**Hand-over after the visit to the electricity distribution company**

They are tendering meter test stations for their depots. Each station needs a linear slide axis that carries a pallet of returned meters and pushes it onto a contact head. The axis comes without a motor; the depot fits its own closed-loop stepper. We would build 600 a year.

**Work**
- Travel 270 mm, lying level, carriage face up.
- Pallet up to 120 kg (1,200 N on the face), with up to 30 N m about the travel direction or 75 N m about either cross direction.
- Push 600 N, taken at the carriage face.
- 250 mm/s at 3,000 rpm motor speed. Their drives limit torque to 1.5 N m.
- Stops repeat within 0.1 mm from either side.
- About 700 double strokes a day for ten years: 1,000 km.
- A full-speed overrun must not wreck it.

**Room and mass**
- 620 mm long including the input shaft; 110 x 110 mm across, free lead tails aside.
- 6.5 kg at most, for one fitter to lift.

**Fits**
- Motor housing: 35 H7 recess, 4 mm deep, M6 bolts on a 36 mm square, coupling for a plain 10 h7 shaft. Foot brackets use the same bolts at both ends.
- Pallet plate: ten M6, two rows 64 mm apart, 40 mm pitch.

**Surroundings**
- Indoors, with cardboard and brick dust.
- 24 V inputs. One normally closed signal serves as home and limit at the motor end. A second, movable one is set 60 mm before the far end, where the pallet enters the contact head.
- Depot fitters regrease it and renew its dust seals with hand tools.

**Price**
The lowest compliant bid wins. We need a works cost near €500.

**Us**
We mill, turn, weld, bend sheet and assemble. Suppliers cast, forge, extrude, mould plastics and rubber, grind, harden, plate, and cut by laser or die.

---

**1. What the brief asks of the axis**

- 250 mm/s at 3,000 rpm (50 turns/s) fixes 5 mm of travel a turn.
- An overrun carries ½ × 120 kg × (0.25 m/s)² = 3.75 J in the pallet alone.
- A motor stalled at its limit pushes 1.5 N m × 2π × 0.9 / 5 mm = 1.7 kN. The ends must hold that too.

**2. Rodless, driven by a ball screw**

A rod-type actuator needs 270 mm of body for the stroke, at least 35 mm of nut, 51 mm of ends and 32 mm of shaft, then 270 mm more when extended. That is 658 mm against 620. A carriage running beside the body needs 572 mm.

A belt on a 48 mm circumference pulley would ask 600 N × 48 mm / 2π = 4.6 N m, so it needs a gearbox. A trapezoidal screw at about 45% efficiency would turn some 180 W into heat while delivering 150 W.

A 16 x 5 ball screw at 90% needs 0.53 N m. With about 0.2 N m estimated for seals and bearings, that is 0.73 N m of the 1.5 available. It is rolled, not ground, for the price. With a core of about 13 mm and 509 mm between bearings, its critical speed, taken as simply supported at both ends, is 9.7 × 10⁷ × 13 / 509² = 4,900 rpm.

**3. The guide is separate from the drive**

If the carrier inside the barrel also guided the load, 30 N m of roll would bear on slot walls 9 mm deep: 3.3 kN on the slot's edges. So the carrier only pushes, and a rail on a closed side of the barrel carries the load. With the load face up, the slot looks sideways and dust does not settle on it.

A bought steel profile rail would do the work, but needs a milled seat and ground carriages. The price decides for an extruded 6063 rail with four hardened 4 mm wires held under rolled lips. The rail is located against the barrel's rib farther from the slot, which sets it parallel to the bore.

**4. Eight crossed rollers**

Each shoe holds four rollers at 45 degrees, at ±38 and ±73 mm from the carriage's middle. The worst roller takes:

- pallet: 1,200 N × √2 / 4 = 424 N
- roll: 30 N m / (4 × 17.3 mm) = 433 N
- push, 62 mm from screw to face: 37 N m × √2 / (2 × 111 mm) = 237 N

Together about 1.1 kN. With 75 N m about a cross direction in place of the roll, 75 N m × √2 / (2 × 111 mm) = 478 N replaces the 433 N, and the sum is 1.14 kN. A plain bush on the 5.83 mm pin would see 24 MPa at 0.097 m/s, or 2.3 MPa·m/s, above the 1.8 or so that a dry lined bush endures. Fifteen needles, 1.5 x 7.8, give 4.1 kN dynamic capacity: (4.1 / 1.14)^(10/3) × 47 km is about 3,350 km.

One shoe is fixed against a rib on the carriage plate. Three set screws push the other against the rail, and then it is clamped. This takes up the extrusions' tolerances without matched grinding.

**5. From nut to carriage**

- The nut lies on a key in a bay 35.04 mm long, for a nut ground to 35 mm. It passes thrust but floats sideways, so screw and bore need not align exactly.
- The carrier runs on two acetal rings, 31.5 mm in a 32 mm bore. Its 6 mm fin passes the 6.8 mm slot.
- A 10 mm bracket joins the yoke outside to the fixed shoe. Its edge bears on the carriage plate, so three screws in a row do not resist the thrust's moment alone. A shim and wide holes leave the carrier centred in the bore.

**6. Screw bearings and ends**

A double-row angular contact bearing, 12 x 28 x 12, takes thrust both ways at the motor end. A 6000 bearing slides in the idle block, so the screw can grow with heat. The bearing housing's nose is also the motor's centring ring. Eight special screws hold the blocks, and their tapped heads take the M6 bolts of motor housing and feet. The heads lie 0.3 mm under the faces, so these parts clamp on the blocks.

**7. Overrun**

A rubber bumper, 28/18 x 20 mm, lies round the screw at each end of the bore. For the pallet alone I estimate a stop within 8 mm at about 1.5 kN; the turning screw and motor add to it. A motor still driving at its limit brings another 1.7 kN × 8 mm = 13.6 J, too much for these bumpers. Before release they must be made of stiffer rubber, and may need to be longer: hardness, length and peak force have to be worked out for the whole sum, the turning parts included.

**8. Dust and grease**

- A 14 x 0.15 mm stainless band closes the slot, held by two magnet strips. Ramps lift it 5 mm through the yoke. At a 40 mm bend radius it sees 190 GPa × 0.15 / 80 = 356 MPa, which hard spring strip bears at rest. But 1,000 km is 3.7 million passes, each bending it both ways, so its fatigue life has to be worked out.
- Lips wipe the barrel and oiled felts wipe the rail. Plugs close the rail's screw holes.
- With the carriage at the motor end, a needle nozzle reaches the nut through an M5 port.

**9. Signals and leads**

A magnet in the carrier opens two normally closed reed switches through the barrel wall, so no cable moves. The home switch opens 13 mm before its bumper. The leads run back under snap-in covers to a tie on the drive block.

**10. Making, at 600 a year**

- **Extruded, then machined where needed:** barrel, rail, clamp strip, carrier, carriage plate, both shoes, cable covers, side wipers. Switch clamps are cut from the clamp strip's profile and milled lower.
- **Milled:** end blocks, drive bracket, band clamps.
- **Turned:** end screws, bearing housing, sleeve, locknut, nylon spacers. Rollers and pins are then hardened and ground.
- **Moulded:** slide rings, ramps, caps, plugs, wiper plates.
- **Cut:** band, band pads, shims and switch tags by laser; felts and labels by die; bumpers from rubber tube.
- **Drawn wire, hardened and ground:** raceways.
- **Bought:** ball screw and nut, bearings, needles, cover discs, magnets, switches with leads, circlips, shim rings, standard screws and washers, cable tie.

**11. Assembly and service**

1. Glue the magnet strips into the barrel; slide in the clamp strip and switch clamps.
2. Lay the wires in the rail and roll the lips. Screw the rail on from the middle outward, and plug the holes.
3. Fit magnet, rings, ramps, side wipers and nut to the carrier; wind in the screw and slide the carrier into the barrel.
4. Fit stop, bearing and block at the drive end, then the locknut; then fit the idle end. The end screws take 8 N m.
5. Lay the band, then fit caps and band clamps.
6. Press the rollers' pins into the shoes, build the carriage and run it onto the rail. Set the preload, then clamp the adjusting shoe.
7. Fit felts and wiper plates, shim and bolt the bracket, then fit switches and covers.

For service, a wiper plate unclips by hand and slides off the rail's end with its felt. Two screws free each carrier cap; the side wipers then slide out.

**12. Check against the brief**

The model still lacks two changes needed before release: the resized bumpers and a closer fit of nut and bay.

- **Travel:** not shown yet, 290 - 13 = 277 mm from the home signal to the far bumper. With only 270 mm between bumpers it would be 257 mm, 13 too few. So there are 20 mm more: the 13, and 7 to spare because the home switching point is an estimate. It must be measured; if it lies over 20 mm before the bumper, the switch must move toward the motor.
- **Length:** met, 572 mm of 620 with the shaft, which leaves 48 mm for longer bumpers.
- **Section:** met, 90.5 x 90 mm of 110 x 110; a lead loop brings the 90 to about 96 mm.
- **Mass:** met, 5.75 kg of 6.5.
- **Speed:** 3,000 rpm × 5 mm gives 250 mm/s, below the critical 4,900 rpm. The nut's own speed limit is still to be confirmed by its supplier.
- **Push:** torque met at 0.73 of 1.5 N m; the motor must hold this at the speed used. The carrier is to be tested. I estimate 65 MPa at the bay's corners at full push and about 140 MPa on a bumper with the pallet alone, a thin margin in 6063. A jam at 1.5 N m would give 65 × 1.7 / 0.6 = 184 MPa, above the 170 MPa guaranteed for 6063-T6. So the carrier is extruded in 6082-T6, good for 250 MPa, though it is slower to extrude.
- **Pallet load and moments:** to be tested. The needles have five times static capacity; rolled lips and shoe screws need a proof load. A sideways force of 1,200 N along the face would use up the whole roll limit.
- **Life:** to be tested. The needles reach about 3,350 km by calculation; wires, band and screw need confirming.
- **Stops within 0.1 mm:** to be tested. The nut has 0.04 mm nominal end play; I estimate 0.06 mm of lost motion in all. At the tolerances' limits the play is 0.04 + 2 × 0.015 + 0.01 = 0.08 mm, so 0.10 mm in all, with nothing to spare. Each nut must be paired with a measured bay, or the bay cut closer.
- **Overrun:** not met with the present bumpers; the resized ones, and the carrier against them, are to be tested with the motor driving.
- **Dust:** to be tested.
- **Signals:** to be tested; the switching points are estimates. The home contact closes again 2 mm into the bumper, so the host must latch it. The second switch opens 60 mm before the far bumper and closes 15 mm later, so it is no end limit there. Slid 47 mm further, it would be.
- **Motor, foot and pallet fits:** met: 35 g6 ring, 3.5 mm high for the 4 mm recess; 10 h7 shaft; M6 on 36 mm squares at both ends; ten M6 at 40 mm pitch, rows 64 mm apart.
- **Service with hand tools:** to be tested. With the carriage face up, the grease port faces down, so the feet must leave room for a nozzle under the barrel. The rollers have no port: their first fill must be shown to last, or ports added.
- **Works cost:** not costed; this must be done against the €500 before a bid. The rolled screw, the wire-race rail and the extruded sections serve it.

The screw can be driven backward. Upright use would need a motor with a brake.

design.py (build123d, millimetres) builds the pieces and their assembly, and ends with product, the parts list, where each made piece names the folder of its shop programs. Its other words: bodies: what moves as one, the first standing still; joins: how the copies of a body hold; joints: a tree, each at 0 in the pose drawn; flexible: thin and springy; stops: copies that meet at the end of a range; couples: gears, screws, belts and cables; order: each copy with the way it comes from, and how far; show: about six seconds of the product at work; stands: false if it is held, hung or bolted down; mounted: what a wall, door or bench holds; bends: pressed aside as the other moves; in_place: wound, tied or threaded where it sits; carries: the load of its use; yearly: how many are made in a year; spec: the ratings, loads, sizes and flows of such a product; tools: tool points with their payload; unit: two parts of one bought reducer or screw; harnesses: wires and cables with their ends, holds and runs, cut to length; tolerances: datums, sizes and fits that matter, by piece. Part 1 of 2:

FILE: design.py
"""Rodless ball screw linear axis, size 32, with an aluminium roller guide on its side."""

from math import cos, radians, sin, sqrt, tan

from build123d import *


# Sizes are in the module's own frame: X is the screw's axis, from the motor face; the guide lies toward -Y, the slot toward -Z.

# Main sizes
STROKE = 270
HOME_ROOM = 20  # more between the bumpers: the home switch opens 13 before its bumper, and 7 are to spare
DEAD_LENGTH = 125  # from an end face to the middle of the carriage at the end of its stroke
LENGTH = STROKE + HOME_ROOM + 2 * DEAD_LENGTH
CARRIAGE_X = 247
AXIS_Z = 48  # over the underside of the drive bracket
LEAD = 5
DIE_R = 0.4  # least corner radius of the extrusions
EDGE = 0.5  # chamfer on machined edges and lead-ins
BREAK = 0.3  # chamfer on small edges
PLASTIC_PRESS = 0.1  # interference of the rail plugs; each also has a ring that seats in a groove
WIPE = 0.4  # felts and lips are drawn free, this far into what they wipe
CLEAR = {2: 2.4, 3: 3.4, 4: 4.5, 5: 5.5, 6: 6.6}  # clearance holes
PITCH = {2: 0.4, 3: 0.5, 4: 0.7, 5: 0.8, 6: 1}

# End blocks and their screws; the motor face has 4 x M6 on a 36 mm square
BLOCK_W, BLOCK_T, BLOCK_R = 52, 25.5, 7
BOLT_SQUARE = 36
HEAD_D, HEAD_L, HEAD_BORE = 11, 21, 12
HEAD_SEAT = HEAD_L + 0.3  # the heads lie under the face, so that a foot or a coupling housing clamps on the block
END_SHANK_L, END_POINT, END_RUNOUT, END_ROOT_R, END_HOLE = 20, 0.7, 2.5, 0.4, 7
SOCKET_AF, SOCKET_DEPTH = 6.1, 3.5  # for a 6 mm key
MOUNT_THREAD, MOUNT_DRILL = 15.5, 17.2  # depths from the head's face
REGISTER_D = 34  # bored H8 in both ends of the barrel
SPIGOT_D, SPIGOT_L = REGISTER_D - 0.05, 3

# Barrel
BARREL_L = LENGTH - 2 * BLOCK_T
FACE, CORNER_R, SLOT_CORNER_R = 25, 8, 5
BORE = 32
SLOT_W = 6.8
RIB_TOP, RIB_LAND, RIB_IN, RIB_OUT, RIB_UNDERCUT = 28.5, 0.9, 5.3, 9.8, 1.3
RIB_ROOT = 2.5  # bears the wedging of the dovetail's 45 degree flanks
RIB_WAIST = RIB_TOP - RIB_LAND
VOID_W, VOID_R, VOID_TOP = 22, 18.5, 22
PORT_D, PORT_THREAD = 5, 18
STRIP_Y, STRIP_W, STRIP_T, STRIP_GROOVE = 5.7, 2, 1.5, 1.7  # magnet strips, glued flush beside the slot
GREASE_X = DEAD_LENGTH  # M5 port in the back: with the carriage at the drive stop, a needle nozzle meets the nut's grease hole

# Screw and its bearings
SHAFT_D, SHAFT_L, SHAFT_TIP, CENTRE_HOLE = 10, 31, -32, 3.3  # input shaft 10 h7
SCREW_D = 16
RING_D, RING_BORE, RING_OUT = 35, 21, 3.5  # centring ring for the coupling housing
RING_FIT = RING_D - 0.02  # 35 g6: slips into the coupling housing's 35 H7 recess
HOUSING_D, PRESS_FROM = RING_D + 0.05, 1.5  # the press fit in the block's H7 bore begins behind the motor face
FLANGE_D, FLANGE_T, FLANGE_RECESS, FLANGE_PLAY = 38, 2, 40, 0.1
FIXED_BORE, FIXED_D, FIXED_W, FIXED_RACE, FIXED_X = 12, 28, 12, 17.1, 7  # bearing 3001
FIXED_SEAT = FIXED_D + 0.02  # closes onto the bearing's size as the housing is pressed in
FLOAT_BORE, FLOAT_D, FLOAT_W, FLOAT_RACE = 10, 26, 8, 15.1  # bearing 6000
FLOAT_X, FLOAT_DEPTH = LENGTH - 22, 16.5
SHIM_T, SHIM_BORE = 0.5, 20  # DIN 988, picked to leave the outer ring no end play
BORE_CLIP_T, BORE_GROOVE_D, BORE_GROOVE_W = 1.2, 29.4, 1.3  # DIN 472 for a 28 bore
SHAFT_CLIP_T, SHAFT_GROOVE_D, SHAFT_GROOVE_W = 1, 9.6, 1.1  # DIN 471 for a 10 shaft
BORE_CLIP_X = FIXED_X + FIXED_W + SHIM_T
LOCKNUT_D, LOCKNUT_L, LOCKNUT_COLLAR, LOCKNUT_STEP, LOCKNUT_PITCH = 19, 7, 15.5, 1, 1
LOCK_SLOT_W, LOCK_SLOT_R, LOCK_SLOT_DEPTH = 3, 8, 3.5
WASHER_D, WASHER_T = 18, 0.5  # DIN 988
SLEEVE_D, SLEEVE_BORE, SLEEVE_L = 17, 12.1, 12
SCREW_X = FIXED_X + FIXED_W + SLEEVE_L

# Nut carrier
NUT_D, NUT_L, KEYWAY_L, KEYWAY_W, KEYWAY_DEPTH, GREASE_HOLE = 28, 35, 12, 5, 3, 2  # cylindrical 16 x 5 nut with a DIN 6885 keyway; its supplier grinds the length to +/-0.01
NUT_BAY_L, NUT_BAY_R = NUT_L + 0.04, 4  # the thrust passes round these corners into the fin
NUT_BAY_FLOOR = -NUT_D / 2 - EDGE - NUT_BAY_R
NUT_KEY_L, NUT_KEY_W, NUT_KEY_TOP = KEYWAY_L - 2, KEYWAY_W - 0.2, KEYWAY_DEPTH - NUT_D / 2 - 0.7
TUBE_D, TUBE_L, TUBE_BORE = 30, 144, 18
FIN_W, FIN_ROOT, FIN_R = 6, -15.1, 1.5
YOKE_L, YOKE_W, YOKE_TOP, YOKE_FLOOR, YOKE_BOTTOM, CHANNEL_W = 84, 40, 26.5, 29.5, 37.5, 16
SEAT_D, SEAT_W, SEAT_L, SEAT_LIP_D = 27, 6, 8, 28
GLIDE_D, GLIDE_W, GLIDE_GAP = BORE - 0.5, 5.8, 2
MAGNET_L, MAGNET_W, MAGNET_U, MAGNET_FLOOR = 15, 5, 54, 10
MAGNET_POCKET = (MAGNET_L + 2.6, MAGNET_W + 0.2, 1.6)  # length, width, corner radius
LIP_Y, LIP_FOOT, LIP_NECK, LIP_DEPTH, LIP_REACH, LIP_TIP = 17.3, 2.8, 1.8, 2, 2.4, 0.7
YOKE_SCREWS = [(u, y) for u in (-25, 25) for y in (-12, 12)]
CAP_L, CAP_WALL, CAP_FLANGE, CAP_TAPER, CAP_SCREW_Y, CAP_SCREW_Z, CAP_THREAD = 32, 2, 2.5, 1.7, 14.5, 33, 8.5
CAP_HALF, CAP_ROOT, CAP_NOSE = CHANNEL_W / 2 + 1.2 + CAP_WALL, 34.5, 28.5
LIP_Z, LIP_FLARE = WIPE - FACE, LIP_REACH - LIP_NECK / 2
RAMP_L, RAMP_T, RAMP_TOP, PEG_D, PEG_L, PEG_Z = 22, 3.5, -18, 3, 5, (20.5, 26.5)
EAR_SPAN, EAR_T, EAR_H, EAR_Z, RAMP_PLAY = 22, 1.4, 2.5, 28, 0.1
BUMPER_D, BUMPER_BORE, BUMPER_T = 28, 18, 20  # 80 Shore A: stops 120 kg from 250 mm/s within 8 mm, at about 1.5 kN
SPACER_D, SPACER_CUP, SPACER_CUP_D = REGISTER_D - 0.3, 2, BUMPER_D + 0.3
SPACER_L = DEAD_LENGTH - BLOCK_T - SPIGOT_L - BUMPER_T - TUBE_L / 2 + SPACER_CUP
REGISTER_L = SPIGOT_L + SPACER_L + 0.2

# Slot band and its clamps
BAND_W, BAND_T, BAND_LIFT, BAND_R, BAND_ANGLE, BAND_SHORT = 14, 0.15, 5, 40, 12, 0.5
CLAMP_L, CLAMP_W, CLAMP_T, CLAMP_SCREW_Y, CLAMP_FROM_END, CLAMP_THREAD = 12, 29, 6.5, 10, 7, 6.5
CLAMP_R, CLAMP_CHANNEL, CLAMP_ROOF, CLAMP_BORE, CLAMP_GRIP, PAD_T = 2, BAND_W + 0.6, 2.5, 6, 4.8, 2

# Guide rail
RAIL_W, RAIL_BACK, RAIL_FACE = 42, -26.5, -48
VEE_Y, VEE_MOUTH, VEE_FLOOR = -37.5, 16.2, 16.5
WIRE_D, WIRE_FLATS, WIRE_OFF, WIRE_Z = 4, 3.4, 6.5, 18
OPEN_GROOVE_W, RIDGE_W, RIDGE_H = WIRE_D + 0.2, 1, 0.4  # as extruded, before the ridges are rolled over the wire
REBATE_PLAY = 0.4  # all on the lower side: the rail hangs on the barrel's upper rib, which sets it parallel to the bore
KEY_W, KEY_TOP = 10, 33.4  # groove for the clamp strip
CLAMP_STRIP_TOP = KEY_TOP - 0.7
RAIL_PITCH, RAIL_HOLES, PLUG_D = 52.5, 9, 11
RAIL_SEAT = -40.8
PLUG_L, PLUG_WALL, PLUG_LEAD, PLUG_RING, PLUG_RING_W = 4.5, 0.8, 0.8, 11.4, 0.5
PLUG_GROOVE_D, PLUG_GROOVE_W = 12.2, 1.3
RAIL_SCREWS = [BARREL_L / 2 + RAIL_PITCH * (k - (RAIL_HOLES - 1) / 2) for k in range(RAIL_HOLES)]

# Carriage; u runs along X from its middle
CARRIAGE_L, CARRIAGE_W, LOAD_FACE, PLATE_BACK = 187, 84, -62, -48.5
RELIEF_W, RELIEF_DEPTH = 44, 0.4
LOAD_PITCH, LOAD_ROWS, LOAD_THREAD, LOAD_DRILL = 40, 64, 10.5, 12  # 10 x M6
LOAD_HOLES = [(LOAD_PITCH * k, side * LOAD_ROWS / 2) for side in (1, -1) for k in range(-2, 3)]
SHOE_BACK, SHOE_KNEE_Y, SHOE_KNEE_Z, SHOE_INNER = -27, -40.5, 30, 22
SHOE_NOSE_Z, SHOE_NOSE_W = 17.1, 5
FLUTES, FLUTE_W, FLUTE_DEPTH = (-41.7, -43.2, -44.7, -46.2), 0.5, 0.3
SHOE_SCREWS = (-87.5, -52.5, -23.5, 23.5, 52.5, 87.5)  # one on either side of each roller
SHOE_SCREW_Z = {1: 32.5, -1: -28}  # on the adjusting shoe, screw and straight driver pass over the barrel's ribs
SHOE_SEAT, SHOE_BORE, SHOE_THREAD, SHOE_WASHER_T = -37.3, 10, 9.2, 0.8
STOP_Z, STOP_W, STOP_H = 35.8, 1.8, 1.2  # rib on the plate that backs the fixed shoe against the rollers' spreading force
SHOE_GROOVE_W, SHOE_GROOVE_DEPTH = STOP_W + 1, STOP_H + 0.3
PRELOAD_U, PRELOAD_Y, PRELOAD_HOLE = (-62, 0, 62), -44.5, 6
ADJUSTING_HOLE = 5
LUG_L, LUG_Z, LUG_T, LUG_H = 8, 36.5, 6, 7.5
LUG_POCKET = (12, 7.4, 7.8, 2.2)  # length, width, depth, corner radius
WIPER_T, WIPER_GAP, WIPER_EDGE_R = 3.5, 0.4, 0.5
FELT_T, FELT_POCKET, FELT_W, FELT_PLAY = 2, 1.9, 3, 0.1
HOOK_Y, HOOK_Z, HOOK_W, HOOK_T, HOOK_L, HOOK_BARB, HOOK_NOSE = -54, 13, 2.8, 1.7, 10, 0.6, 3
HOOK_BACK = (HOOK_BARB + 0.1) / tan(radians(55))  # length of the barb's sloped back: a pull of about 35 N unclips the plate
HOOK_DRAFT = 0.1  # on each side, from root to barb
DUCT_W, CATCH_W, CATCH_L, CATCH_DEPTH = 5.6, 4, 10, 1
CATCH_U, HOOK_FACE = CARRIAGE_L / 2 - HOOK_L - CATCH_W / 2, HOOK_Z + DUCT_W / 2 - 0.1
PILOT_Y, PILOT_D, PILOT_L = -56, 3, 3

# Rollers on a full complement of 15 needles 1.5 x 7.8: C 4.1 kN, C0 5.8 kN each
ROLLER_D, TRACK_D, RIM_W, HUB_D, HUB_W, HUB_R = 15.8, 15, 5, 12, 8.6, 0.6
TRACK_W, TRACK_MOUTH = 2.4, 3.6
NEEDLE_D, NEEDLE_L, RACE_W = 1.5, 7.8, 8
PIN_HOLE, PIN_DRILL, KNOCK_OUT_D = 5.8, 5.6, 3
PIN_D, PIN_L, PIN_START, PIN_LEAD = PIN_HOLE + 0.03, 16, 6.8, 0.6  # ground h5; pressed into the reamed H7 hole
RACE_D = PIN_D + 2 * NEEDLE_D + 0.02  # ground H6: 0.02 to 0.04 of running clearance
DISC_D, DISC_BORE, DISC_T, DISC_RECESS = 10, 6, 0.5, 10.2
ROLLER_POCKET = (ROLLER_D + 1, RACE_W + 2 * DISC_T + 0.2, ROLLER_D / 2 + 0.3, 3.2)  # length, width, depth behind the pin, corner radius
ROLLER_Z = WIRE_Z + WIRE_OFF
ROLLERS = [(-73, 1), (-38, -1), (38, -1), (73, 1)]  # u, and 1 on the outer raceway or -1 on the inner

# Drive bracket
YOKE_SHIM_T, YOKE_SHIM_L, YOKE_HOLE = 0.5, 64, 6  # the shim's thickness and the wide holes centre the carrier in the bore
BRACKET_TOP = YOKE_BOTTOM + YOKE_SHIM_T
BRACKET_T, BRACKET_R, BRACKET_BORE, BRACKET_GRIP = AXIS_Z - BRACKET_TOP, 4, 10, 4.5
BRACKET_SCREWS, BRACKET_THREAD, NOTCH_L = [(u, -42) for u in (-16, 0, 16)], 9, 85

# Switches, cable covers, tie and label
SWITCH_X, SWITCH_L, SWITCH_W, SWITCH_TOP = (167.5, 400), 27, 9.6, 32
SWITCH_SCREW_U, SWITCH_SEAT = 3.5, 30.5
LAMP_U, LAMP_Y, LAMP_D, LAMP_H = 7, -3, 1.6, 0.3
DOG_L, DOG_U, DOG_TOP, DOG_SCREW_U, REED_U = 12.5, -5.5, RIB_TOP, -2.3, 17
COVER_W, COVER_TOP, COVER_WALL, COVER_BARB = 10, 33, 1, 0.8
FRONT_COVER_L = SWITCH_X[0] - BLOCK_T - 0.5
REAR_COVER_L = SWITCH_X[1] - SWITCH_X[0] - SWITCH_L - 0.5
WINDOW_L, WINDOW_TOP = 28, 32  # where the leads pass the cover's far leg
DOG_NOTCH_L, DOG_NOTCH_TOP = 0.5 - DOG_U, DOG_TOP + 0.4  # where its near leg clears a switch clamp
LEAD_D, LEAD_Y, LEAD_Z = 2.6, -2.2, 28
TIE_X, TIE_W, TIE_T, TIE_HEAD = 22.5, 2.5, 1, 4.5
LABEL_X, LABEL_L, LABEL_W, LABEL_R, LABEL_T = 12.8, 18, 38, 2, 0.2
TAG_U, TAG_Y, TAG_L, TAG_W, TAG_R = 10.5, -14, 11, 5.5, 0.5


# Sections

def both_sides(half):
    """A closed outline from its half on the positive side of the first coordinate."""
    return half + [(-a, b) for a, b in reversed(half)]


def both_flanks(half):
    """A closed outline from its half on the positive side of the second coordinate."""
    return half + [(a, -b) for a, b in reversed(half)]


def at_y(y, way):
    """The plane at y that faces +Y (way 1) or -Y (way -1); its own y is Z when it faces -Y."""
    return Plane((0, y, 0), x_dir=(1, 0, 0), z_dir=(0, way, 0))


def facing_down(z):
    return Plane((0, 0, z), x_dir=(-1, 0, 0), z_dir=(0, 0, -1))


def roller_axis(side, track):
    return Vector(0, -track, side).normalized()


def roller_plane(u, side, track):
    """The middle plane of a roller; its normal is the pin, pointing into the shoe."""
    return Plane((u, VEE_Y, side * ROLLER_Z), x_dir=(1, 0, 0), z_dir=roller_axis(side, track))


def dovetail_flank(y):
    """The height of the undercut flank at y from the groove's middle."""
    return RIB_WAIST + RIB_IN - y


def barrel_section():
    with BuildSketch() as rib:
        heel = RIB_IN + RIB_UNDERCUT
        Polygon((heel + RIB_ROOT, FACE), (RIB_OUT, RIB_WAIST), (RIB_OUT, RIB_TOP), (RIB_IN, RIB_TOP),
                (RIB_IN, RIB_WAIST), (heel, dovetail_flank(heel)), (heel, FACE), align=None)
        fillet(rib.vertices().group_by(Axis.Y)[-1], DIE_R)
        mirror(about=Plane.YZ)
    with BuildSketch() as void:
        Rectangle(VOID_W, VOID_TOP, align=(Align.CENTER, Align.MIN))
        Circle(VOID_R, mode=Mode.SUBTRACT)
        fillet(void.vertices(), 1.5)
    with BuildSketch(Plane.YZ) as section:
        Rectangle(2 * FACE, 2 * FACE)
        fillet(section.vertices().group_by(Axis.Y)[-1], CORNER_R)
        fillet(section.vertices().group_by(Axis.Y)[0], SLOT_CORNER_R)
        for angle in (-90, 0, 90):
            add(rib.sketch, rotation=angle)
            add(void.sketch, rotation=angle, mode=Mode.SUBTRACT)
        Circle(BORE / 2, mode=Mode.SUBTRACT)
        with GridLocations(BOLT_SQUARE, BOLT_SQUARE, 2, 2):
            Circle(PORT_D / 2, mode=Mode.SUBTRACT)
        with Locations((-STRIP_Y, -FACE), (STRIP_Y, -FACE)):
            Rectangle(STRIP_W + 0.2, 2 * STRIP_GROOVE, mode=Mode.SUBTRACT)
    return section.sketch


def dovetail_section(top):
    """A bar whose foot is drawn up against the undercut flanks between two ribs."""
    foot, stem, toe = FACE + 0.3, KEY_W / 2 - 0.2, RIB_IN + RIB_UNDERCUT - 0.2
    with BuildSketch(Plane.YZ) as section:
        Polygon(*both_sides([(toe, foot), (toe, dovetail_flank(toe)), (stem, dovetail_flank(stem)), (stem, top)]), align=None)
        fillet(section.vertices().group_by(Axis.Y)[0], DIE_R)
    return section.sketch


def wire_section():
    with BuildSketch() as section:
        Circle(WIRE_D / 2)
        Rectangle(WIRE_D + 1, WIRE_FLATS, mode=Mode.INTERSECT)
    return section.sketch


def rail_section(rolled=True):
    """As extruded the raceway grooves are open, with a ridge on either side; rolling closes these over the wire."""
    top, floor_half = RAIL_W / 2, VEE_MOUTH / 2 - (RAIL_W / 2 - VEE_FLOOR)
    flank = (top - WIRE_Z - VEE_MOUTH / 2 + WIRE_OFF) / sqrt(2)
    with BuildSketch() as ridges:
        foot = OPEN_GROOVE_W / 2 + RIDGE_W
        Polygon(*both_sides([(OPEN_GROOVE_W / 2, 0), (foot, flank), (foot - RIDGE_H / 2, flank + RIDGE_H)]), align=None)
    with BuildSketch() as open_groove:
        Circle(OPEN_GROOVE_W / 2)
        Rectangle(2 * WIRE_D, WIRE_FLATS, mode=Mode.INTERSECT)
        Rectangle(OPEN_GROOVE_W, WIRE_D / 2, align=(Align.CENTER, Align.MIN))
    groove = wire_section() if rolled else open_groove.sketch
    with BuildSketch(Plane.YZ) as section:
        Polygon(*both_flanks([
            (-KEY_TOP, KEY_W / 2), (RAIL_BACK, KEY_W / 2), (RAIL_BACK, top), (VEE_Y + VEE_MOUTH / 2, top), (VEE_Y + floor_half, VEE_FLOOR),
            (VEE_Y - floor_half, VEE_FLOOR), (VEE_Y - VEE_MOUTH / 2, top), (RAIL_FACE, top)]), align=None)
        with Locations((-RIB_TOP, RIB_OUT)):
            Rectangle(RIB_TOP, 2 * RIB_OUT + REBATE_PLAY, align=(Align.MIN, Align.MAX), mode=Mode.SUBTRACT)
        columns = section.vertices().group_by(Axis.X)
        fillet(columns[0] + columns[-1], DIE_R)
        for side in (1, -1):
            for track in (1, -1):
                angle = -45 * track if side > 0 else 180 + 45 * track
                with Locations((VEE_Y - track * WIRE_OFF, side * WIRE_Z)):
                    if not rolled:
                        add(ridges.sketch, rotation=angle)
                    add(groove, rotation=angle, mode=Mode.SUBTRACT)
    return section.sketch


def plate_section(stock=0, rib=False):
    """The carriage plate; as extruded it has stock on the load face, and a rib from which the lugs are milled."""
    with BuildSketch(Plane.YZ) as section:
        Polygon(*both_flanks([(PLATE_BACK, CARRIAGE_W / 2), (LOAD_FACE + EDGE, CARRIAGE_W / 2), (LOAD_FACE - stock, CARRIAGE_W / 2 - EDGE - stock),
                              (LOAD_FACE - stock, RELIEF_W / 2), (LOAD_FACE + RELIEF_DEPTH, RELIEF_W / 2)]), align=None)
        with Locations((PLATE_BACK, -STOP_Z)):
            Rectangle(STOP_H, STOP_W, align=(Align.MIN, Align.MAX))
        with Locations((HOOK_Y, HOOK_Z), (HOOK_Y, -HOOK_Z)):
            Rectangle(PLATE_BACK - HOOK_Y, DUCT_W, align=(Align.MIN, Align.CENTER), mode=Mode.SUBTRACT)
        if rib:
            with Locations((PLATE_BACK, LUG_Z)):
                Rectangle(LUG_H, LUG_T, align=(Align.MIN, Align.CENTER))
    return section.sketch


def shoe_section(side):
    """The upper (side 1) or lower (side -1) roller shoe: one extrusion."""
    top, root = CARRIAGE_W / 2, SHOE_NOSE_W / 2 + SHOE_INNER - SHOE_NOSE_Z
    outline = [(PLATE_BACK, top), (PLATE_BACK, SHOE_INNER), (VEE_Y - root, SHOE_INNER),
               (VEE_Y - SHOE_NOSE_W / 2, SHOE_NOSE_Z), (VEE_Y + SHOE_NOSE_W / 2, SHOE_NOSE_Z),
               (VEE_Y + root, SHOE_INNER), (SHOE_BACK, SHOE_INNER), (SHOE_BACK, SHOE_KNEE_Z), (SHOE_KNEE_Y, top)]
    with BuildSketch(Plane.YZ) as section:
        Polygon(*[(y, side * z) for y, z in outline][::side], align=None)
        fillet(section.vertices().group_by(Axis.X)[-1], DIE_R)
        with Locations(*[(y, side * top) for y in FLUTES]):
            Rectangle(FLUTE_W, 2 * FLUTE_DEPTH, mode=Mode.SUBTRACT)
        with Locations((PLATE_BACK, side * (STOP_Z + SHOE_GROOVE_W / 2))):
            Rectangle(2 * SHOE_GROOVE_DEPTH, SHOE_GROOVE_W, mode=Mode.SUBTRACT)
    return section.sketch


def lip_foot():
    return [(LIP_FOOT / 2, -LIP_DEPTH), (LIP_NECK / 2, -LIP_DEPTH / 4), (LIP_NECK / 2, 0)]


def carrier_section():
    with BuildSketch(Plane.YZ) as section:
        Polygon(*both_sides([(CHANNEL_W / 2, -YOKE_FLOOR), (CHANNEL_W / 2, -YOKE_BOTTOM), (YOKE_W / 2, -YOKE_BOTTOM),
                             (YOKE_W / 2, -YOKE_TOP), (FIN_W / 2, -YOKE_TOP), (FIN_W / 2, 0)]), align=None)
        Circle(TUBE_D / 2)
        fillet(section.vertices().filter_by(lambda v: v.Y < FIN_ROOT and abs(v.X) > SLOT_W / 2), DIE_R)
        fillet(section.vertices().filter_by_position(Axis.X, -SLOT_W / 2, SLOT_W / 2), FIN_R)
        Circle(TUBE_BORE / 2, mode=Mode.SUBTRACT)
        with Locations((-LIP_Y, -YOKE_TOP), (LIP_Y, -YOKE_TOP)):
            Polygon(*both_sides(lip_foot()), align=None, mode=Mode.SUBTRACT)
    return section.sketch


def side_wiper_section():
    """The lip leans outward, and bends on the barrel's face."""
    tip = YOKE_TOP - FACE + WIPE
    with BuildSketch(Plane.YZ) as section:
        Polygon(*both_sides(lip_foot()), align=None)
        Polygon((LIP_NECK / 2, 0), (LIP_REACH, tip), (LIP_REACH - LIP_TIP, tip), (LIP_NECK / 2 - 2 * LIP_TIP, 0), align=None)
    return section.sketch


def cover_section():
    out, inner = COVER_W / 2, COVER_W / 2 - COVER_WALL
    crest = out + COVER_BARB
    with BuildSketch(Plane.YZ) as section:
        Polygon(*both_sides([(inner, COVER_TOP - COVER_WALL), (inner, FACE), (out, FACE), (crest, dovetail_flank(crest)),
                             (out, dovetail_flank(out)), (out, COVER_TOP)]), align=None)
        rows = section.vertices().group_by(Axis.Y)
        fillet(rows[-1] + rows[-2], COVER_WALL / 2)
    return section.sketch


def rail_window(gap):
    """The rail's outline over its raceways, grown by a gap and open toward the barrel."""
    top, floor = RAIL_W / 2 + gap, VEE_FLOOR + gap
    reach = (WIRE_OFF * sqrt(2) - WIRE_FLATS / 2 - gap) * sqrt(2) - ROLLER_Z
    return both_flanks([(0, top), (VEE_Y + reach + top, top), (VEE_Y + reach + floor, floor),
                        (VEE_Y - reach - floor, floor), (VEE_Y - reach - top, top), (RAIL_FACE - gap, top)])


def felt_outline(play=0):
    return both_flanks([(SHOE_BACK - 1.5 + play, RAIL_W / 2 + FELT_W + play), (RAIL_FACE - FELT_W - play, RAIL_W / 2 + FELT_W + play)])


def band_slope():
    """The straight length between the two bends on either side of the band's hump."""
    a = radians(BAND_ANGLE)
    return (BAND_LIFT - 2 * BAND_R * (1 - cos(a))) / sin(a)


def band_run():
    """The length along X in which the band rises onto a ramp."""
    a = radians(BAND_ANGLE)
    return 2 * BAND_R * sin(a) + band_slope() * cos(a)


def turned(*profile):
    """A piece revolved about Z from (diameter, z) points."""
    with BuildPart() as piece:
        with BuildSketch(Plane.XZ):
            Polygon(*[(d / 2, z) for d, z in profile], align=None)
        revolve(axis=Axis.Z)
    return piece.part


def ring(outside, bore, width):
    with BuildPart() as piece:
        with BuildSketch():
            Circle(outside / 2)
            Circle(bore / 2, mode=Mode.SUBTRACT)
        extrude(amount=width)
    return piece.part


def bar(section, length):
    with BuildPart() as piece:
        extrude(section, amount=length, dir=(1, 0, 0))
    return piece.part


def drill_depth(size, thread):
    return thread + 2 * PITCH[size]


def tapped(size, thread, drill=None):
    """The room of a blind tapped hole, down from z = 0."""
    core, drill = size - PITCH[size], drill or drill_depth(size, thread)
    return turned((0, 0), (0, -drill), (core, -drill), (core, -thread), (size, -thread), (size, 0))


UP = (Align.CENTER, Align.CENTER, Align.MIN)
DOWN = (Align.CENTER, Align.CENTER, Align.MAX)


# Barrel and its ends

def register():
    """The room for a spigot and a bumper's spacer in the barrel's end, down from z = 0, with lead-ins at its mouth and into the bore."""
    return turned((0, 0), (0, -REGISTER_L - 2 * BREAK), (BORE - 2 * BREAK, -REGISTER_L - 2 * BREAK), (BORE + 2 * BREAK, -REGISTER_L),
                  (REGISTER_D, -REGISTER_L), (REGISTER_D, -BREAK), (REGISTER_D + 2 * BREAK, 0))


def make_barrel():
    with BuildPart() as barrel:
        extrude(barrel_section(), amount=BARREL_L)
        Box(BARREL_L, SLOT_W, FACE, align=(Align.MIN, Align.CENTER, Align.MAX), mode=Mode.SUBTRACT)
        for end in (Plane.ZY, Plane.YZ.offset(BARREL_L)):
            with Locations(end):
                add(register(), mode=Mode.SUBTRACT)
                with GridLocations(BOLT_SQUARE, BOLT_SQUARE, 2, 2):
                    Hole(3, PORT_THREAD)
        with Locations(at_y(0, 1)), Locations((GREASE_X - BLOCK_T, 0)):
            Cylinder(2.5, FACE, align=UP, mode=Mode.SUBTRACT)
        with Locations(facing_down(-FACE)), Locations((-BARREL_L / 2, 0)):
            with GridLocations(BARREL_L - 2 * CLAMP_FROM_END, 2 * CLAMP_SCREW_Y, 2, 2):
                add(tapped(3, CLAMP_THREAD), mode=Mode.SUBTRACT)
    return barrel.part


def end_block():
    """Both blocks stand on their outer face, with Z toward the barrel."""
    with BuildPart() as block:
        with BuildSketch():
            RectangleRounded(BLOCK_W, BLOCK_W, BLOCK_R)
        extrude(amount=BLOCK_T)
        chamfer(block.edges().group_by(Axis.Z)[0], EDGE)
        with Locations(facing_down(0)), GridLocations(BOLT_SQUARE, BOLT_SQUARE, 2, 2):
            CounterBoreHole(END_HOLE / 2, HEAD_BORE / 2, HEAD_SEAT)
    return block.part


def make_drive_block():
    with BuildPart() as block:
        add(end_block())
        with Locations((0, 0, BLOCK_T)):
            CounterBoreHole(RING_D / 2, FLANGE_RECESS / 2, FLANGE_T)
        chamfer(block.edges().filter_by(GeomType.CIRCLE).filter_by(lambda e: abs(e.radius - RING_D / 2) < 0.01).sort_by(Axis.Z)[-1], EDGE)
    return block.part


def make_idle_block():
    with BuildPart() as block:
        add(end_block())
        with Locations((0, 0, BLOCK_T)):
            Cylinder(SPIGOT_D / 2, SPIGOT_L, align=UP)
        with Locations((0, 0, BLOCK_T + SPIGOT_L)):
            Hole(FLOAT_D / 2, FLOAT_DEPTH + SPIGOT_L)
        chamfer(block.edges().group_by(Axis.Z)[-1], EDGE)
    return block.part


def make_end_screw():
    """M6 screw whose head has a 6 mm hexagon socket and, below it, the M6 mounting thread."""
    with BuildPart() as screw:
        add(turned((0, -END_SHANK_L), (6 - 2 * END_POINT, -END_SHANK_L), (6, END_POINT - END_SHANK_L), (6, 0), (HEAD_D, 0), (HEAD_D, HEAD_L), (0, HEAD_L)))
        fillet(screw.edges().filter_by(GeomType.CIRCLE).group_by(Axis.Z)[2].sort_by(SortBy.RADIUS)[0], END_ROOT_R)
        chamfer(screw.edges().group_by(Axis.Z)[-1], BREAK)
        with Locations((0, 0, HEAD_L)):
            add(tapped(6, MOUNT_THREAD, MOUNT_DRILL), mode=Mode.SUBTRACT)
        with BuildSketch(Plane.XY.offset(HEAD_L)):
            RegularPolygon(SOCKET_AF / 2, 6, major_radius=False)
        extrude(amount=-SOCKET_DEPTH, mode=Mode.SUBTRACT)
    return screw.part


def make_bearing_housing():
    """Pressed into the drive block from behind; its nose is the motor's centring ring."""
    back, flange = BLOCK_T + SPIGOT_L, BLOCK_T - FLANGE_T
    with BuildPart() as housing:
        add(turned((RING_BORE, -RING_OUT), (RING_FIT, -RING_OUT), (RING_FIT, PRESS_FROM - EDGE), (HOUSING_D, PRESS_FROM),
                   (HOUSING_D, flange), (FLANGE_D, flange), (FLANGE_D, BLOCK_T - FLANGE_PLAY),
                   (SPIGOT_D, BLOCK_T - FLANGE_PLAY), (SPIGOT_D, back), (FIXED_SEAT, back), (FIXED_SEAT, FIXED_X), (RING_BORE, FIXED_X)))
        rims = housing.edges().filter_by(GeomType.CIRCLE).group_by(Axis.Z)
        chamfer(rims[0] + rims[-1], BREAK)
        with Locations((0, 0, BORE_CLIP_X + BORE_CLIP_T)):
            Cylinder(BORE_GROOVE_D / 2, BORE_GROOVE_W, align=DOWN, mode=Mode.SUBTRACT)
    return housing.part


def make_locknut():
    with BuildPart() as nut:
        add(turned((FIXED_BORE, 0), (LOCKNUT_D, 0), (LOCKNUT_D, LOCKNUT_L - LOCKNUT_STEP), (LOCKNUT_COLLAR, LOCKNUT_L - LOCKNUT_STEP),
                   (LOCKNUT_COLLAR, LOCKNUT_L), (FIXED_BORE, LOCKNUT_L)))
        with BuildSketch(Plane.XY.offset(LOCKNUT_L)), PolarLocations(LOCK_SLOT_R + LOCK_SLOT_W, 2):
            SlotOverall(2 * LOCK_SLOT_W, LOCK_SLOT_W)
        extrude(amount=-LOCK_SLOT_DEPTH, mode=Mode.SUBTRACT)
    return nut.part


def make_sleeve():
    with BuildPart() as sleeve:
        add(ring(SLEEVE_D, SLEEVE_BORE, SLEEVE_L))
        chamfer(sleeve.edges().group_by(Axis.Z)[-1].sort_by(SortBy.RADIUS)[0], BREAK)
    return sleeve.part


def make_bumper_spacer():
    """Lies between a spigot and the floor of the barrel's register, and is free once that end block is off. Its cup centres the bumper."""
    with BuildPart() as spacer:
        Cylinder(SPACER_D / 2, SPACER_L, align=UP)
        with Locations((0, 0, SPACER_L)):
            CounterBoreHole(BUMPER_BORE / 2, SPACER_CUP_D / 2, SPACER_CUP)
        chamfer(spacer.edges().group_by(Axis.Z)[-1].sort_by(SortBy.RADIUS)[0], EDGE)
    return spacer.part


def make_bumper():
    return ring(BUMPER_D, BUMPER_BORE, BUMPER_T)


# Nut carrier and slot band

def make_nut_carrier():
    """The nut lies on a key in the bay between the two halves of the tube: it passes thrust only, and floats across to follow the screw."""
    with BuildPart() as carrier:
        extrude(carrier_section(), amount=TUBE_L / 2 - SEAT_L, both=True)
        for way in (1, -1):
            middle = Plane((0, 0, 0), x_dir=(0, way, 0), z_dir=(way, 0, 0))
            with Locations(middle.offset(TUBE_L / 2 - SEAT_L)):
                add(turned((TUBE_BORE, 0), (SEAT_D, 0), (SEAT_D, SEAT_W), (SEAT_LIP_D, SEAT_W), (SEAT_LIP_D, SEAT_L - EDGE),
                           (SEAT_LIP_D - 2 * EDGE, SEAT_L), (TUBE_BORE + 2 * EDGE, SEAT_L), (TUBE_BORE, SEAT_L - EDGE)))
            with Locations(middle.offset(YOKE_L / 2)):
                with Locations((0, FIN_ROOT)):
                    Box(YOKE_W, YOKE_BOTTOM, TUBE_L, align=(Align.CENTER, Align.MAX, Align.MIN), mode=Mode.SUBTRACT)
                with Locations((-CAP_SCREW_Y, -CAP_SCREW_Z), (CAP_SCREW_Y, -CAP_SCREW_Z)):
                    add(tapped(3, CAP_THREAD), mode=Mode.SUBTRACT)
                with Locations(*[(0, -z) for z in PEG_Z]):
                    Hole(PEG_D / 2, PEG_L + 1)
        with BuildSketch(Plane.XZ), Locations((0, NUT_BAY_FLOOR)):
            RectangleRounded(NUT_BAY_L, 2 * TUBE_D, NUT_BAY_R, align=(Align.CENTER, Align.MIN))
        extrude(amount=TUBE_D, both=True, mode=Mode.SUBTRACT)
        with BuildSketch(Plane.XY.offset(NUT_BAY_FLOOR)):
            SlotOverall(NUT_KEY_L, NUT_KEY_W)
        extrude(amount=NUT_KEY_TOP - NUT_BAY_FLOOR)
        with Locations(*[(u, y, -YOKE_TOP) for u, y in YOKE_SCREWS]):
            Cylinder(2.5, YOKE_BOTTOM - YOKE_TOP, align=DOWN, mode=Mode.SUBTRACT)
        with BuildSketch(Plane.XY.offset(MAGNET_FLOOR)), Locations((MAGNET_U, 0)):
            RectangleRounded(*MAGNET_POCKET)
        extrude(amount=TUBE_D / 2, mode=Mode.SUBTRACT)
    return carrier.part


def make_slide_ring():
    with BuildPart() as glide:
        add(ring(GLIDE_D, SEAT_D, GLIDE_W))
        chamfer(glide.edges().group_by(Axis.Z)[-1].sort_by(SortBy.RADIUS)[0], EDGE)
        Box(GLIDE_GAP, GLIDE_D, GLIDE_W, align=(Align.CENTER, Align.MAX, Align.MIN), mode=Mode.SUBTRACT)
    return glide.part


def make_band_ramp():
    """Runs in the slot ahead of the fin, and lifts the band into the yoke's channel. Two pegs place it; the cap holds its ears."""
    crown, a = -FACE - BAND_LIFT, radians(BAND_ANGLE)
    r = BAND_R - BAND_T / 2
    knee = (r * sin(a), crown + r * (1 - cos(a)))
    toe = (RAMP_L, knee[1] + (RAMP_L - knee[0]) * sin(a) / cos(a))
    with BuildPart() as ramp:
        with BuildSketch(Plane.XZ) as side:
            with BuildLine():
                RadiusArc((0, crown), knee, -r)
                Polyline(knee, toe, (RAMP_L, 2 - FACE), (4, RAMP_TOP), (0, RAMP_TOP), (0, crown))
            make_face()
            fillet(side.vertices().group_by(Axis.X)[-1], 1)
        extrude(amount=RAMP_T / 2, both=True)
        with Locations(Plane.ZY), Locations(*[(-z, 0) for z in PEG_Z]):
            Cylinder((PEG_D - RAMP_PLAY) / 2, PEG_L, align=UP)
        chamfer(ramp.edges().group_by(Axis.X)[0], 0.4)
        for way in (1, -1):
            with BuildSketch(at_y(way * RAMP_T / 2, way)), Locations((EAR_T / 2, way * EAR_Z)):
                Rectangle(EAR_T, EAR_H)
            extrude(amount=(EAR_SPAN - RAMP_T) / 2, taper=1)
    return ramp.part


def cap_hood(wall=0):
    """The hood, which narrows and sinks toward its nose; with a wall, the band's tunnel inside it."""
    with BuildPart() as hood:
        for x in (0, CAP_L - wall):
            run = x / CAP_L
            half, roof = CAP_HALF - CAP_TAPER * run - wall, wall - CAP_ROOT + (CAP_ROOT - CAP_NOSE) * run
            with BuildSketch(Plane.YZ.offset(x)):
                Polygon(*both_sides([(half, roof), (half, -YOKE_TOP)]), align=None)
        loft()
    return hood.part


def cap_skirt(lip=0):
    """Flares from the hood's rim onto barrel and band; with a lip's thickness, the room inside it."""
    with BuildPart() as skirt:
        for z, out in ((-YOKE_TOP, -2 * lip), (LIP_Z, LIP_FLARE - lip)):
            with BuildSketch(Plane.XY.offset(z)):
                Polygon(*both_flanks([(CAP_L + out, CAP_HALF + out - CAP_TAPER * (1 + out / CAP_L)), (0, CAP_HALF + out)]), align=None)
        loft()
    return skirt.part


def cap_notch():
    """The room for the ramp's ears in the flange's back."""
    with BuildPart() as notch, Locations((0, 0, -YOKE_TOP)):
        Box(EAR_T + RAMP_PLAY, EAR_SPAN + 6 * RAMP_PLAY, EAR_Z + EAR_H / 2 + 3 * RAMP_PLAY - YOKE_TOP, align=(Align.MIN, Align.CENTER, Align.MAX))
    return notch.part


def make_carrier_cap():
    """Its lip runs from one side wiper round the nose to the other: it wipes the barrel, and scrapes the band and presses it home."""
    with BuildPart() as cap:
        with BuildSketch(Plane.YZ) as flange:
            Polygon(*both_sides([(YOKE_W / 2, 0.3 - YOKE_BOTTOM), (YOKE_W / 2, -YOKE_TOP)]), align=None)
            fillet(flange.vertices().group_by(Axis.Y)[0], 2)
            with Locations((-CAP_SCREW_Y, -CAP_SCREW_Z), (CAP_SCREW_Y, -CAP_SCREW_Z)):
                Circle(CLEAR[3] / 2, mode=Mode.SUBTRACT)
        extrude(amount=CAP_FLANGE)
        with BuildSketch(Plane.XZ):
            Polygon((0, -YOKE_TOP), (2 * LIP_TIP, -YOKE_TOP), (LIP_TIP, LIP_Z), (0, LIP_Z), align=None)
        extrude(amount=YOKE_W / 2, both=True)
        add([cap_hood(), cap_skirt()])
        add([cap_hood(CAP_WALL), cap_skirt(LIP_TIP), cap_notch()], mode=Mode.SUBTRACT)
    return cap.part


def make_side_wiper():
    return bar(side_wiper_section(), YOKE_L)


def make_slot_band():
    # A flat strip: its hump is elastic and travels with the carrier, but is drawn fixed about the carrier's middle
    first = BLOCK_T + BAND_SHORT - CARRIAGE_X
    last = LENGTH - BLOCK_T - BAND_SHORT - CARRIAGE_X
    low = -FACE - BAND_T / 2
    tangent = BAND_R * sin(radians(BAND_ANGLE / 2)) / cos(radians(BAND_ANGLE / 2))
    crown, foot = YOKE_L / 2 + tangent, YOKE_L / 2 + band_run() - tangent
    with BuildPart() as band:
        with BuildLine(Plane.XZ) as path:
            FilletPolyline((first, low), (-foot, low), (-crown, low - BAND_LIFT), (crown, low - BAND_LIFT), (foot, low), (last, low), radius=BAND_R)
        with BuildSketch(Plane.YZ.offset(first)), Locations((0, low)):
            Rectangle(BAND_W, BAND_T)
        sweep(path=path.wire())
    return band.part


def make_band_clamp():
    """Stands on the barrel's face, and bridges the band and its pad."""
    with BuildPart() as clamp:
        with BuildSketch():
            RectangleRounded(CLAMP_L, CLAMP_W, CLAMP_R)
            Circle(1.5, mode=Mode.SUBTRACT)
        extrude(amount=CLAMP_T)
        with Locations((0, -CLAMP_SCREW_Y, CLAMP_T), (0, CLAMP_SCREW_Y, CLAMP_T)):
            CounterBoreHole(CLEAR[3] / 2, CLAMP_BORE / 2, CLAMP_T - CLAMP_GRIP)
        Box(CLAMP_L, CLAMP_CHANNEL, CLAMP_ROOF, align=UP, mode=Mode.SUBTRACT)
    return clamp.part


def make_band_pad():
    """Spans the slot, and leads the set screw's force onto the lands beside it."""
    with BuildPart() as pad:
        with BuildSketch():
            RectangleRounded(CLAMP_L, BAND_W, 1)
        extrude(amount=PAD_T)
    return pad.part


def make_drive_bracket():
    """Its upper face, z = 0, lies under the yoke and in the fixed shoe's notch; its edge bears the thrust's moment on the carriage plate."""
    with BuildPart() as bracket:
        with BuildSketch(), Locations((0, (YOKE_W / 2 + PLATE_BACK) / 2)):
            RectangleRounded(YOKE_L, YOKE_W / 2 - PLATE_BACK, BRACKET_R)
        extrude(amount=-BRACKET_T)
        chamfer(bracket.edges().group_by(Axis.Z)[0], EDGE)
        for places, hole in ((YOKE_SCREWS, YOKE_HOLE), (BRACKET_SCREWS, CLEAR[5])):
            with Locations(facing_down(-BRACKET_T)), Locations(*places):
                CounterBoreHole(hole / 2, BRACKET_BORE / 2, BRACKET_T - BRACKET_GRIP)
    return bracket.part


def make_yoke_shim():
    with BuildPart() as shim:
        with BuildSketch():
            RectangleRounded(YOKE_SHIM_L, YOKE_W, BRACKET_R)
            with Locations(*YOKE_SCREWS):
                Circle(YOKE_HOLE / 2, mode=Mode.SUBTRACT)
        extrude(amount=YOKE_SHIM_T)
    return shim.part


# Guide

def make_guide_rail(rolled=True):
    with BuildPart() as rail:
        extrude(rail_section(rolled), amount=BARREL_L)
        with Locations(at_y(RAIL_FACE, -1)), Locations(*[(x, 0) for x in RAIL_SCREWS]):
            CounterBoreHole(CLEAR[5] / 2, PLUG_D / 2, RAIL_SEAT - RAIL_FACE)
            Cone(PLUG_D / 2, PLUG_D / 2 + EDGE, EDGE, align=DOWN, mode=Mode.SUBTRACT)
            with Locations((0, 0, -PLUG_L)):
                Cylinder(PLUG_GROOVE_D / 2, PLUG_GROOVE_W, align=UP, mode=Mode.SUBTRACT)
    return rail.part


def make_clamp_strip():
    with BuildPart() as strip:
        extrude(dovetail_section(CLAMP_STRIP_TOP), amount=BARREL_L)
        with Locations(*[(x, 0, KEY_TOP) for x in RAIL_SCREWS]):
            Hole(2.5)
    return strip.part


def make_raceway():
    return bar(Plane.YZ * wire_section(), BARREL_L)


def make_rail_plug():
    """The ring on its skirt keeps it from rising into the wipers' way."""
    fit, bore = PLUG_D + PLASTIC_PRESS, PLUG_D - 2 * PLUG_WALL
    return turned((0, 0), (0, -PLUG_WALL), (bore, -PLUG_WALL), (bore, -PLUG_L), (PLUG_D - BREAK, -PLUG_L),
                  (PLUG_RING, PLUG_LEAD - PLUG_L), (fit, PLUG_LEAD + PLUG_RING_W - PLUG_L), (fit, 0))


def make_carriage_plate():
    with BuildPart() as plate:
        extrude(plate_section(), amount=CARRIAGE_L / 2, both=True)
        with Locations(*[(u, PLATE_BACK, LUG_Z) for u in PRELOAD_U]):
            Box(LUG_L, LUG_H, LUG_T, align=(Align.CENTER, Align.MIN, Align.CENTER))
        with Locations(*[(u, PRELOAD_Y, LUG_Z) for u in PRELOAD_U]):
            Cylinder(2, LUG_T, mode=Mode.SUBTRACT)
        with Locations(at_y(LOAD_FACE, -1)), Locations(*LOAD_HOLES):
            add(tapped(6, LOAD_THREAD, LOAD_DRILL), mode=Mode.SUBTRACT)
            Cone(3, 3 + BREAK, BREAK, align=DOWN, mode=Mode.SUBTRACT)
        with Locations(at_y(PLATE_BACK, 1)), Locations(*[(u, -z) for u in SHOE_SCREWS for z in SHOE_SCREW_Z.values()]):
            add(tapped(4, SHOE_THREAD), mode=Mode.SUBTRACT)
        with BuildSketch(at_y(PLATE_BACK, 1)), GridLocations(2 * CATCH_U, 2 * HOOK_Z, 2, 2):
            SlotOverall(CATCH_L, CATCH_W, rotation=90)  # catches for the wiper plates' hooks
        extrude(amount=HOOK_Y - CATCH_DEPTH - PLATE_BACK, mode=Mode.SUBTRACT)
        with Locations(*[Plane((way * CARRIAGE_L / 2, PILOT_Y, 0), z_dir=(way, 0, 0)) for way in (1, -1)]):
            Hole(PILOT_D / 2, PILOT_L + 1)
    return plate.part


def shoe(side, screw_hole):
    """Each pocket nests its roller within the pin's lead-in; a punch drives the pin out again from behind."""
    length, width, depth, corner = ROLLER_POCKET
    pin_seat = turned((0, -PIN_L - 1), (PIN_HOLE, -PIN_L - 1), (PIN_HOLE, -PIN_LEAD), (PIN_DRILL, -PIN_LEAD), (PIN_DRILL, 0),
                      (KNOCK_OUT_D, 0), (KNOCK_OUT_D, PIN_L), (0, PIN_L))
    with BuildPart() as piece:
        extrude(shoe_section(side), amount=CARRIAGE_L / 2, both=True)
        for u, track in ROLLERS:
            with BuildSketch(roller_plane(u, side, -track).offset(depth)):
                RectangleRounded(length, width, corner)
            extrude(amount=-depth - ROLLER_D, mode=Mode.SUBTRACT)
            with Locations(roller_plane(u, side, track).offset(PIN_L - PIN_START)):
                add(pin_seat, mode=Mode.SUBTRACT)
        with Locations(at_y(SHOE_BACK, 1)), Locations(*[(u, -SHOE_SCREW_Z[side]) for u in SHOE_SCREWS]):
            CounterBoreHole(screw_hole / 2, SHOE_BORE / 2, SHOE_BACK - SHOE_SEAT)
    return piece.part


def make_fixed_shoe():
    with BuildPart() as piece:
        add(shoe(-1, CLEAR[4]))
        with Locations(facing_down(-BRACKET_TOP)):
            Box(NOTCH_L, 2 * -LOAD_FACE, BRACKET_T, align=UP, mode=Mode.SUBTRACT)
            with Locations(*BRACKET_SCREWS):
                add(tapped(5, BRACKET_THREAD), mode=Mode.SUBTRACT)
    return piece.part


def make_adjusting_shoe():
    """Its wider screw holes let the preload screws, threaded in the plate's lugs, push it against the rail."""
    length, width, depth, corner = LUG_POCKET
    with BuildPart() as piece:
        add(shoe(1, ADJUSTING_HOLE))
        with BuildSketch(at_y(PLATE_BACK, -1)), Locations(*[(u, LUG_Z) for u in PRELOAD_U]):
            RectangleRounded(length, width, corner)
        extrude(amount=-depth, mode=Mode.SUBTRACT)
        with Locations(*[(u, PRELOAD_Y, CARRIAGE_W / 2) for u in PRELOAD_U]):
            Hole(PRELOAD_HOLE / 2, CARRIAGE_W / 2 - LUG_Z)
    return piece.part


def roller_profile():
    """One half of the outside, from the hub's face to the track, as (diameter, z)."""
    return [(HUB_D, HUB_W / 2), (HUB_D, RIM_W / 2), (ROLLER_D, RIM_W / 2), (ROLLER_D, TRACK_MOUTH / 2), (TRACK_D, TRACK_W / 2)]


def make_roller():
    """A recess in each face centres a cover disc."""
    with BuildPart() as roller:
        add(turned(*both_flanks([(RACE_D, RACE_W / 2), (DISC_RECESS, RACE_W / 2), (DISC_RECESS, HUB_W / 2), *roller_profile()])))
        hub = roller.edges().filter_by(GeomType.CIRCLE).group_by(SortBy.RADIUS)[2]
        fillet(hub.sort_by(Axis.Z)[1:3], HUB_R)
    return roller.part


def make_roller_pin():
    """The needles' inner race; its tapered nose draws discs and roller into line."""
    return turned((0, 0), (PIN_D - 2 * BREAK, 0), (PIN_D, BREAK), (PIN_D, PIN_L - 2 * PIN_LEAD), (PIN_D - 2 * PIN_LEAD, PIN_L), (0, PIN_L))


def make_wiper_plate():
    """Lies on the carriage's end at x = 0; its two hooks spring apart into catches in the carriage plate, and its pilot centres it round the rail."""
    with BuildPart() as wiper:
        with BuildSketch(Plane.YZ) as outline:
            Polygon(*both_flanks([(SHOE_BACK, SHOE_KNEE_Z), (SHOE_KNEE_Y, CARRIAGE_W / 2), (LOAD_FACE + 0.2, CARRIAGE_W / 2)]), align=None)
            fillet(outline.vertices(), 0.8)
        extrude(amount=WIPER_T, taper=1.5)
        fillet(wiper.edges().group_by(Axis.X)[-1], WIPER_EDGE_R)
        for x, gap in ((0, WIPER_GAP), (WIPER_T, WIPER_GAP + 0.1)):
            with BuildSketch(Plane.YZ.offset(x)):
                Polygon(*rail_window(gap), align=None)
        loft(mode=Mode.SUBTRACT)
        with BuildSketch(Plane.YZ):
            Polygon(*felt_outline(FELT_PLAY), align=None)
        extrude(amount=FELT_POCKET, mode=Mode.SUBTRACT)
        with Locations(Plane((0, PILOT_Y, 0), z_dir=(-1, 0, 0))):
            Cone(PILOT_D / 2 - 0.05, PILOT_D / 2 - 0.12, PILOT_L, align=UP)
        crest, tip, back = -HOOK_L - HOOK_BACK, -HOOK_L - HOOK_NOSE, HOOK_FACE - HOOK_T
        for side in (1, -1):
            for x, inner, outer, draft_in in ((0, back - 0.3, HOOK_FACE, 0), (-HOOK_L, back, HOOK_FACE, HOOK_DRAFT),
                                              (crest, back + 0.02, HOOK_FACE + 0.1 + HOOK_BARB, HOOK_DRAFT), (tip, back + 0.1, HOOK_FACE - 0.5, 2 * HOOK_DRAFT)):
                with BuildSketch(Plane.YZ.offset(x)), Locations((HOOK_Y + HOOK_W / 2, side * (inner + outer) / 2)):
                    Rectangle(HOOK_W - 2 * draft_in, outer - inner)
            loft(ruled=True)
    return wiper.part


def make_wiper_felt():
    with BuildPart() as felt:
        with BuildSketch():
            Polygon(*felt_outline(), align=None)
            Polygon(*rail_window(-WIPE), align=None, mode=Mode.SUBTRACT)
        extrude(amount=FELT_T)
    return felt.part

# Switch fittings

def cable_cover(length, window_x):
    with BuildPart() as cover:
        extrude(cover_section(), amount=length)
        with Locations((window_x, 0, WINDOW_TOP)):
            Box(WINDOW_L, COVER_W, COVER_W, align=(Align.MIN, Align.MIN, Align.MAX), mode=Mode.SUBTRACT)
        with Locations((length, 0, DOG_NOTCH_TOP)):
            Box(DOG_NOTCH_L, COVER_W, COVER_W, align=Align.MAX, mode=Mode.SUBTRACT)
    return cover.part


def make_front_cable_cover():
    return cable_cover(FRONT_COVER_L, FRONT_COVER_L - WINDOW_L)


def make_rear_cable_cover():
    with BuildPart() as cover:
        add(cable_cover(REAR_COVER_L, 0))
        with Locations((REAR_COVER_L, 0, WINDOW_TOP)):
            Box(WINDOW_L, COVER_W, COVER_W, align=(Align.MAX, Align.MIN, Align.MAX), mode=Mode.SUBTRACT)
    return cover.part


def make_switch_clamp():
    """A set screw jacks it off the groove's floor into the dovetail; the switch is screwed down on its top."""
    with BuildPart() as dog:
        extrude(dovetail_section(DOG_TOP), amount=DOG_L)
        for u, size in ((SWITCH_SCREW_U, 2), (DOG_SCREW_U, 3)):
            with Locations((u - DOG_U, 0, DOG_TOP)):
                Hole(size / 2)
    return dog.part


def sticker(length, width, corner):
    with BuildPart() as film:
        with BuildSketch():
            RectangleRounded(length, width, corner)
        extrude(amount=LABEL_T)
    return film.part


def make_label():
    return sticker(LABEL_L, LABEL_W, LABEL_R)


def make_switch_tag():
    return sticker(TAG_L, TAG_W, TAG_R)


# Bought parts

def make_ball_screw():
    """Rolled 16 x 5 screw with machined ends; Z is the module's X."""
    shoulder, groove = SHAFT_TIP + SHAFT_L, FLOAT_X + FLOAT_W + SHAFT_CLIP_T
    end, root, journal = groove + 2, 13, FLOAT_BORE + 0.01
    return turned(
        (0, SHAFT_TIP + 4), (CENTRE_HOLE / 2, SHAFT_TIP + 3.5), (CENTRE_HOLE / 2, SHAFT_TIP + 1.5), (CENTRE_HOLE, SHAFT_TIP),
        (SHAFT_D - 2 * EDGE, SHAFT_TIP), (SHAFT_D, SHAFT_TIP + EDGE), (SHAFT_D, shoulder), (FIXED_BORE - 2 * EDGE, shoulder),
        (FIXED_BORE, shoulder + EDGE), (FIXED_BORE, SCREW_X), (SCREW_D, SCREW_X), (SCREW_D, FLOAT_X - 4), (root, FLOAT_X - 2.5),
        (root, FLOAT_X), (journal, FLOAT_X), (journal, groove - SHAFT_GROOVE_W), (SHAFT_GROOVE_D, groove - SHAFT_GROOVE_W),
        (SHAFT_GROOVE_D, groove), (FLOAT_BORE, groove), (FLOAT_BORE, end - EDGE), (FLOAT_BORE - 2 * EDGE, end), (0, end))


def make_ball_nut():
    """Cylindrical nut with internal returns; its keyway faces -Y and its countersunk grease hole +X."""
    with BuildPart() as nut:
        Cylinder(NUT_D / 2, NUT_L, rotation=(0, 0, 90))
        chamfer(nut.edges().filter_by(GeomType.CIRCLE), EDGE)
        Hole(SCREW_D / 2 + 0.05)
        with BuildSketch(at_y(KEYWAY_DEPTH - NUT_D / 2, -1)):
            SlotOverall(KEYWAY_L, KEYWAY_W, rotation=90)
        extrude(amount=KEYWAY_DEPTH + 1, mode=Mode.SUBTRACT)
        with Locations(Plane.YZ.offset(NUT_D / 2)):
            CounterSinkHole(GREASE_HOLE / 2, GREASE_HOLE, NUT_D / 2, 90)
    return nut.part


def outer_ring(outside, race, width):
    land = outside - 5
    half = [(race + 0.1, width / 2 - 0.5), (land, width / 2 - 0.5), (land, width / 2), (outside - 0.6, width / 2), (outside, width / 2 - 0.3)]
    return turned(*[(d, z + width / 2) for d, z in both_flanks(half)])


def circlip(outside, bore, thickness, eye_r, eye_angle):
    with BuildPart() as clip:
        with BuildSketch():
            Circle(outside / 2)
            Circle(bore / 2, mode=Mode.SUBTRACT)
            Rectangle(outside, 2 * eye_r * sin(radians(eye_angle)) - 1.6, align=(Align.MIN, Align.CENTER), mode=Mode.SUBTRACT)
            with PolarLocations(eye_r, 2, -eye_angle, 4 * eye_angle):
                Circle(1.6)
                Circle(0.75, mode=Mode.SUBTRACT)
        extrude(amount=thickness)
    return clip.part


def socket_screw(size, length, head_d, head_h, key, button=False):
    """ISO 4762 or ISO 7380; without a head, ISO 4026."""
    point = 0.12 * size
    with BuildPart() as screw:
        Cylinder(size / 2, length, align=DOWN)
        chamfer(screw.edges().sort_by(Axis.Z)[0], point)
        if head_h:
            Cylinder(head_d / 2, head_h, align=UP)
            fillet(screw.edges().sort_by(Axis.Z)[-1], head_h * (0.85 if button else 0.1))
        with BuildSketch(Plane.XY.offset(head_h)):
            RegularPolygon(key / 2, 6, major_radius=False)
        extrude(amount=-0.55 * (head_h or size), mode=Mode.SUBTRACT)
    return screw.part


def make_magnet():
    """Its poles lie along the stroke, so a reed contact opens once as it passes, for about 7.5 mm to either side."""
    with BuildPart() as magnet:
        Box(MAGNET_L, MAGNET_W, MAGNET_W, align=UP)
    return magnet.part


def make_magnet_strip():
    with BuildPart() as strip:
        Box(BARREL_L - 2 * BAND_SHORT, STRIP_W, STRIP_T, align=(Align.MIN, Align.CENTER, Align.MIN))
    return strip.part


def make_reed_switch():
    """Potted switch; its clamp lies under the end at x = 0, and the lead leaves the raised far end."""
    step, sole = DOG_U + DOG_L + 0.3, FACE + 0.3
    with BuildPart() as switch:
        with BuildSketch(Plane.XZ):
            Polygon((0, DOG_TOP), (step, DOG_TOP), (step, sole), (SWITCH_L, sole), (SWITCH_L, SWITCH_TOP + 1),
                    (SWITCH_L - 2.5, SWITCH_TOP + 1), (SWITCH_L - 5, SWITCH_TOP), (0, SWITCH_TOP), align=None)
        extrude(amount=SWITCH_W / 2, both=True)
        fillet(switch.edges().filter_by(Plane.XZ).filter_by_position(Axis.Z, SWITCH_TOP - 0.1, SWITCH_TOP + 2), 0.8)
        with Locations((SWITCH_SCREW_U, 0, SWITCH_TOP)):
            CounterBoreHole(CLEAR[2] / 2, 2.1, SWITCH_TOP - SWITCH_SEAT)
        with Locations((LAMP_U, LAMP_Y, SWITCH_TOP)):
            Cone(LAMP_D / 2, LAMP_D / 2 - LAMP_H, LAMP_H, align=UP)  # indicator lamp
    return switch.part
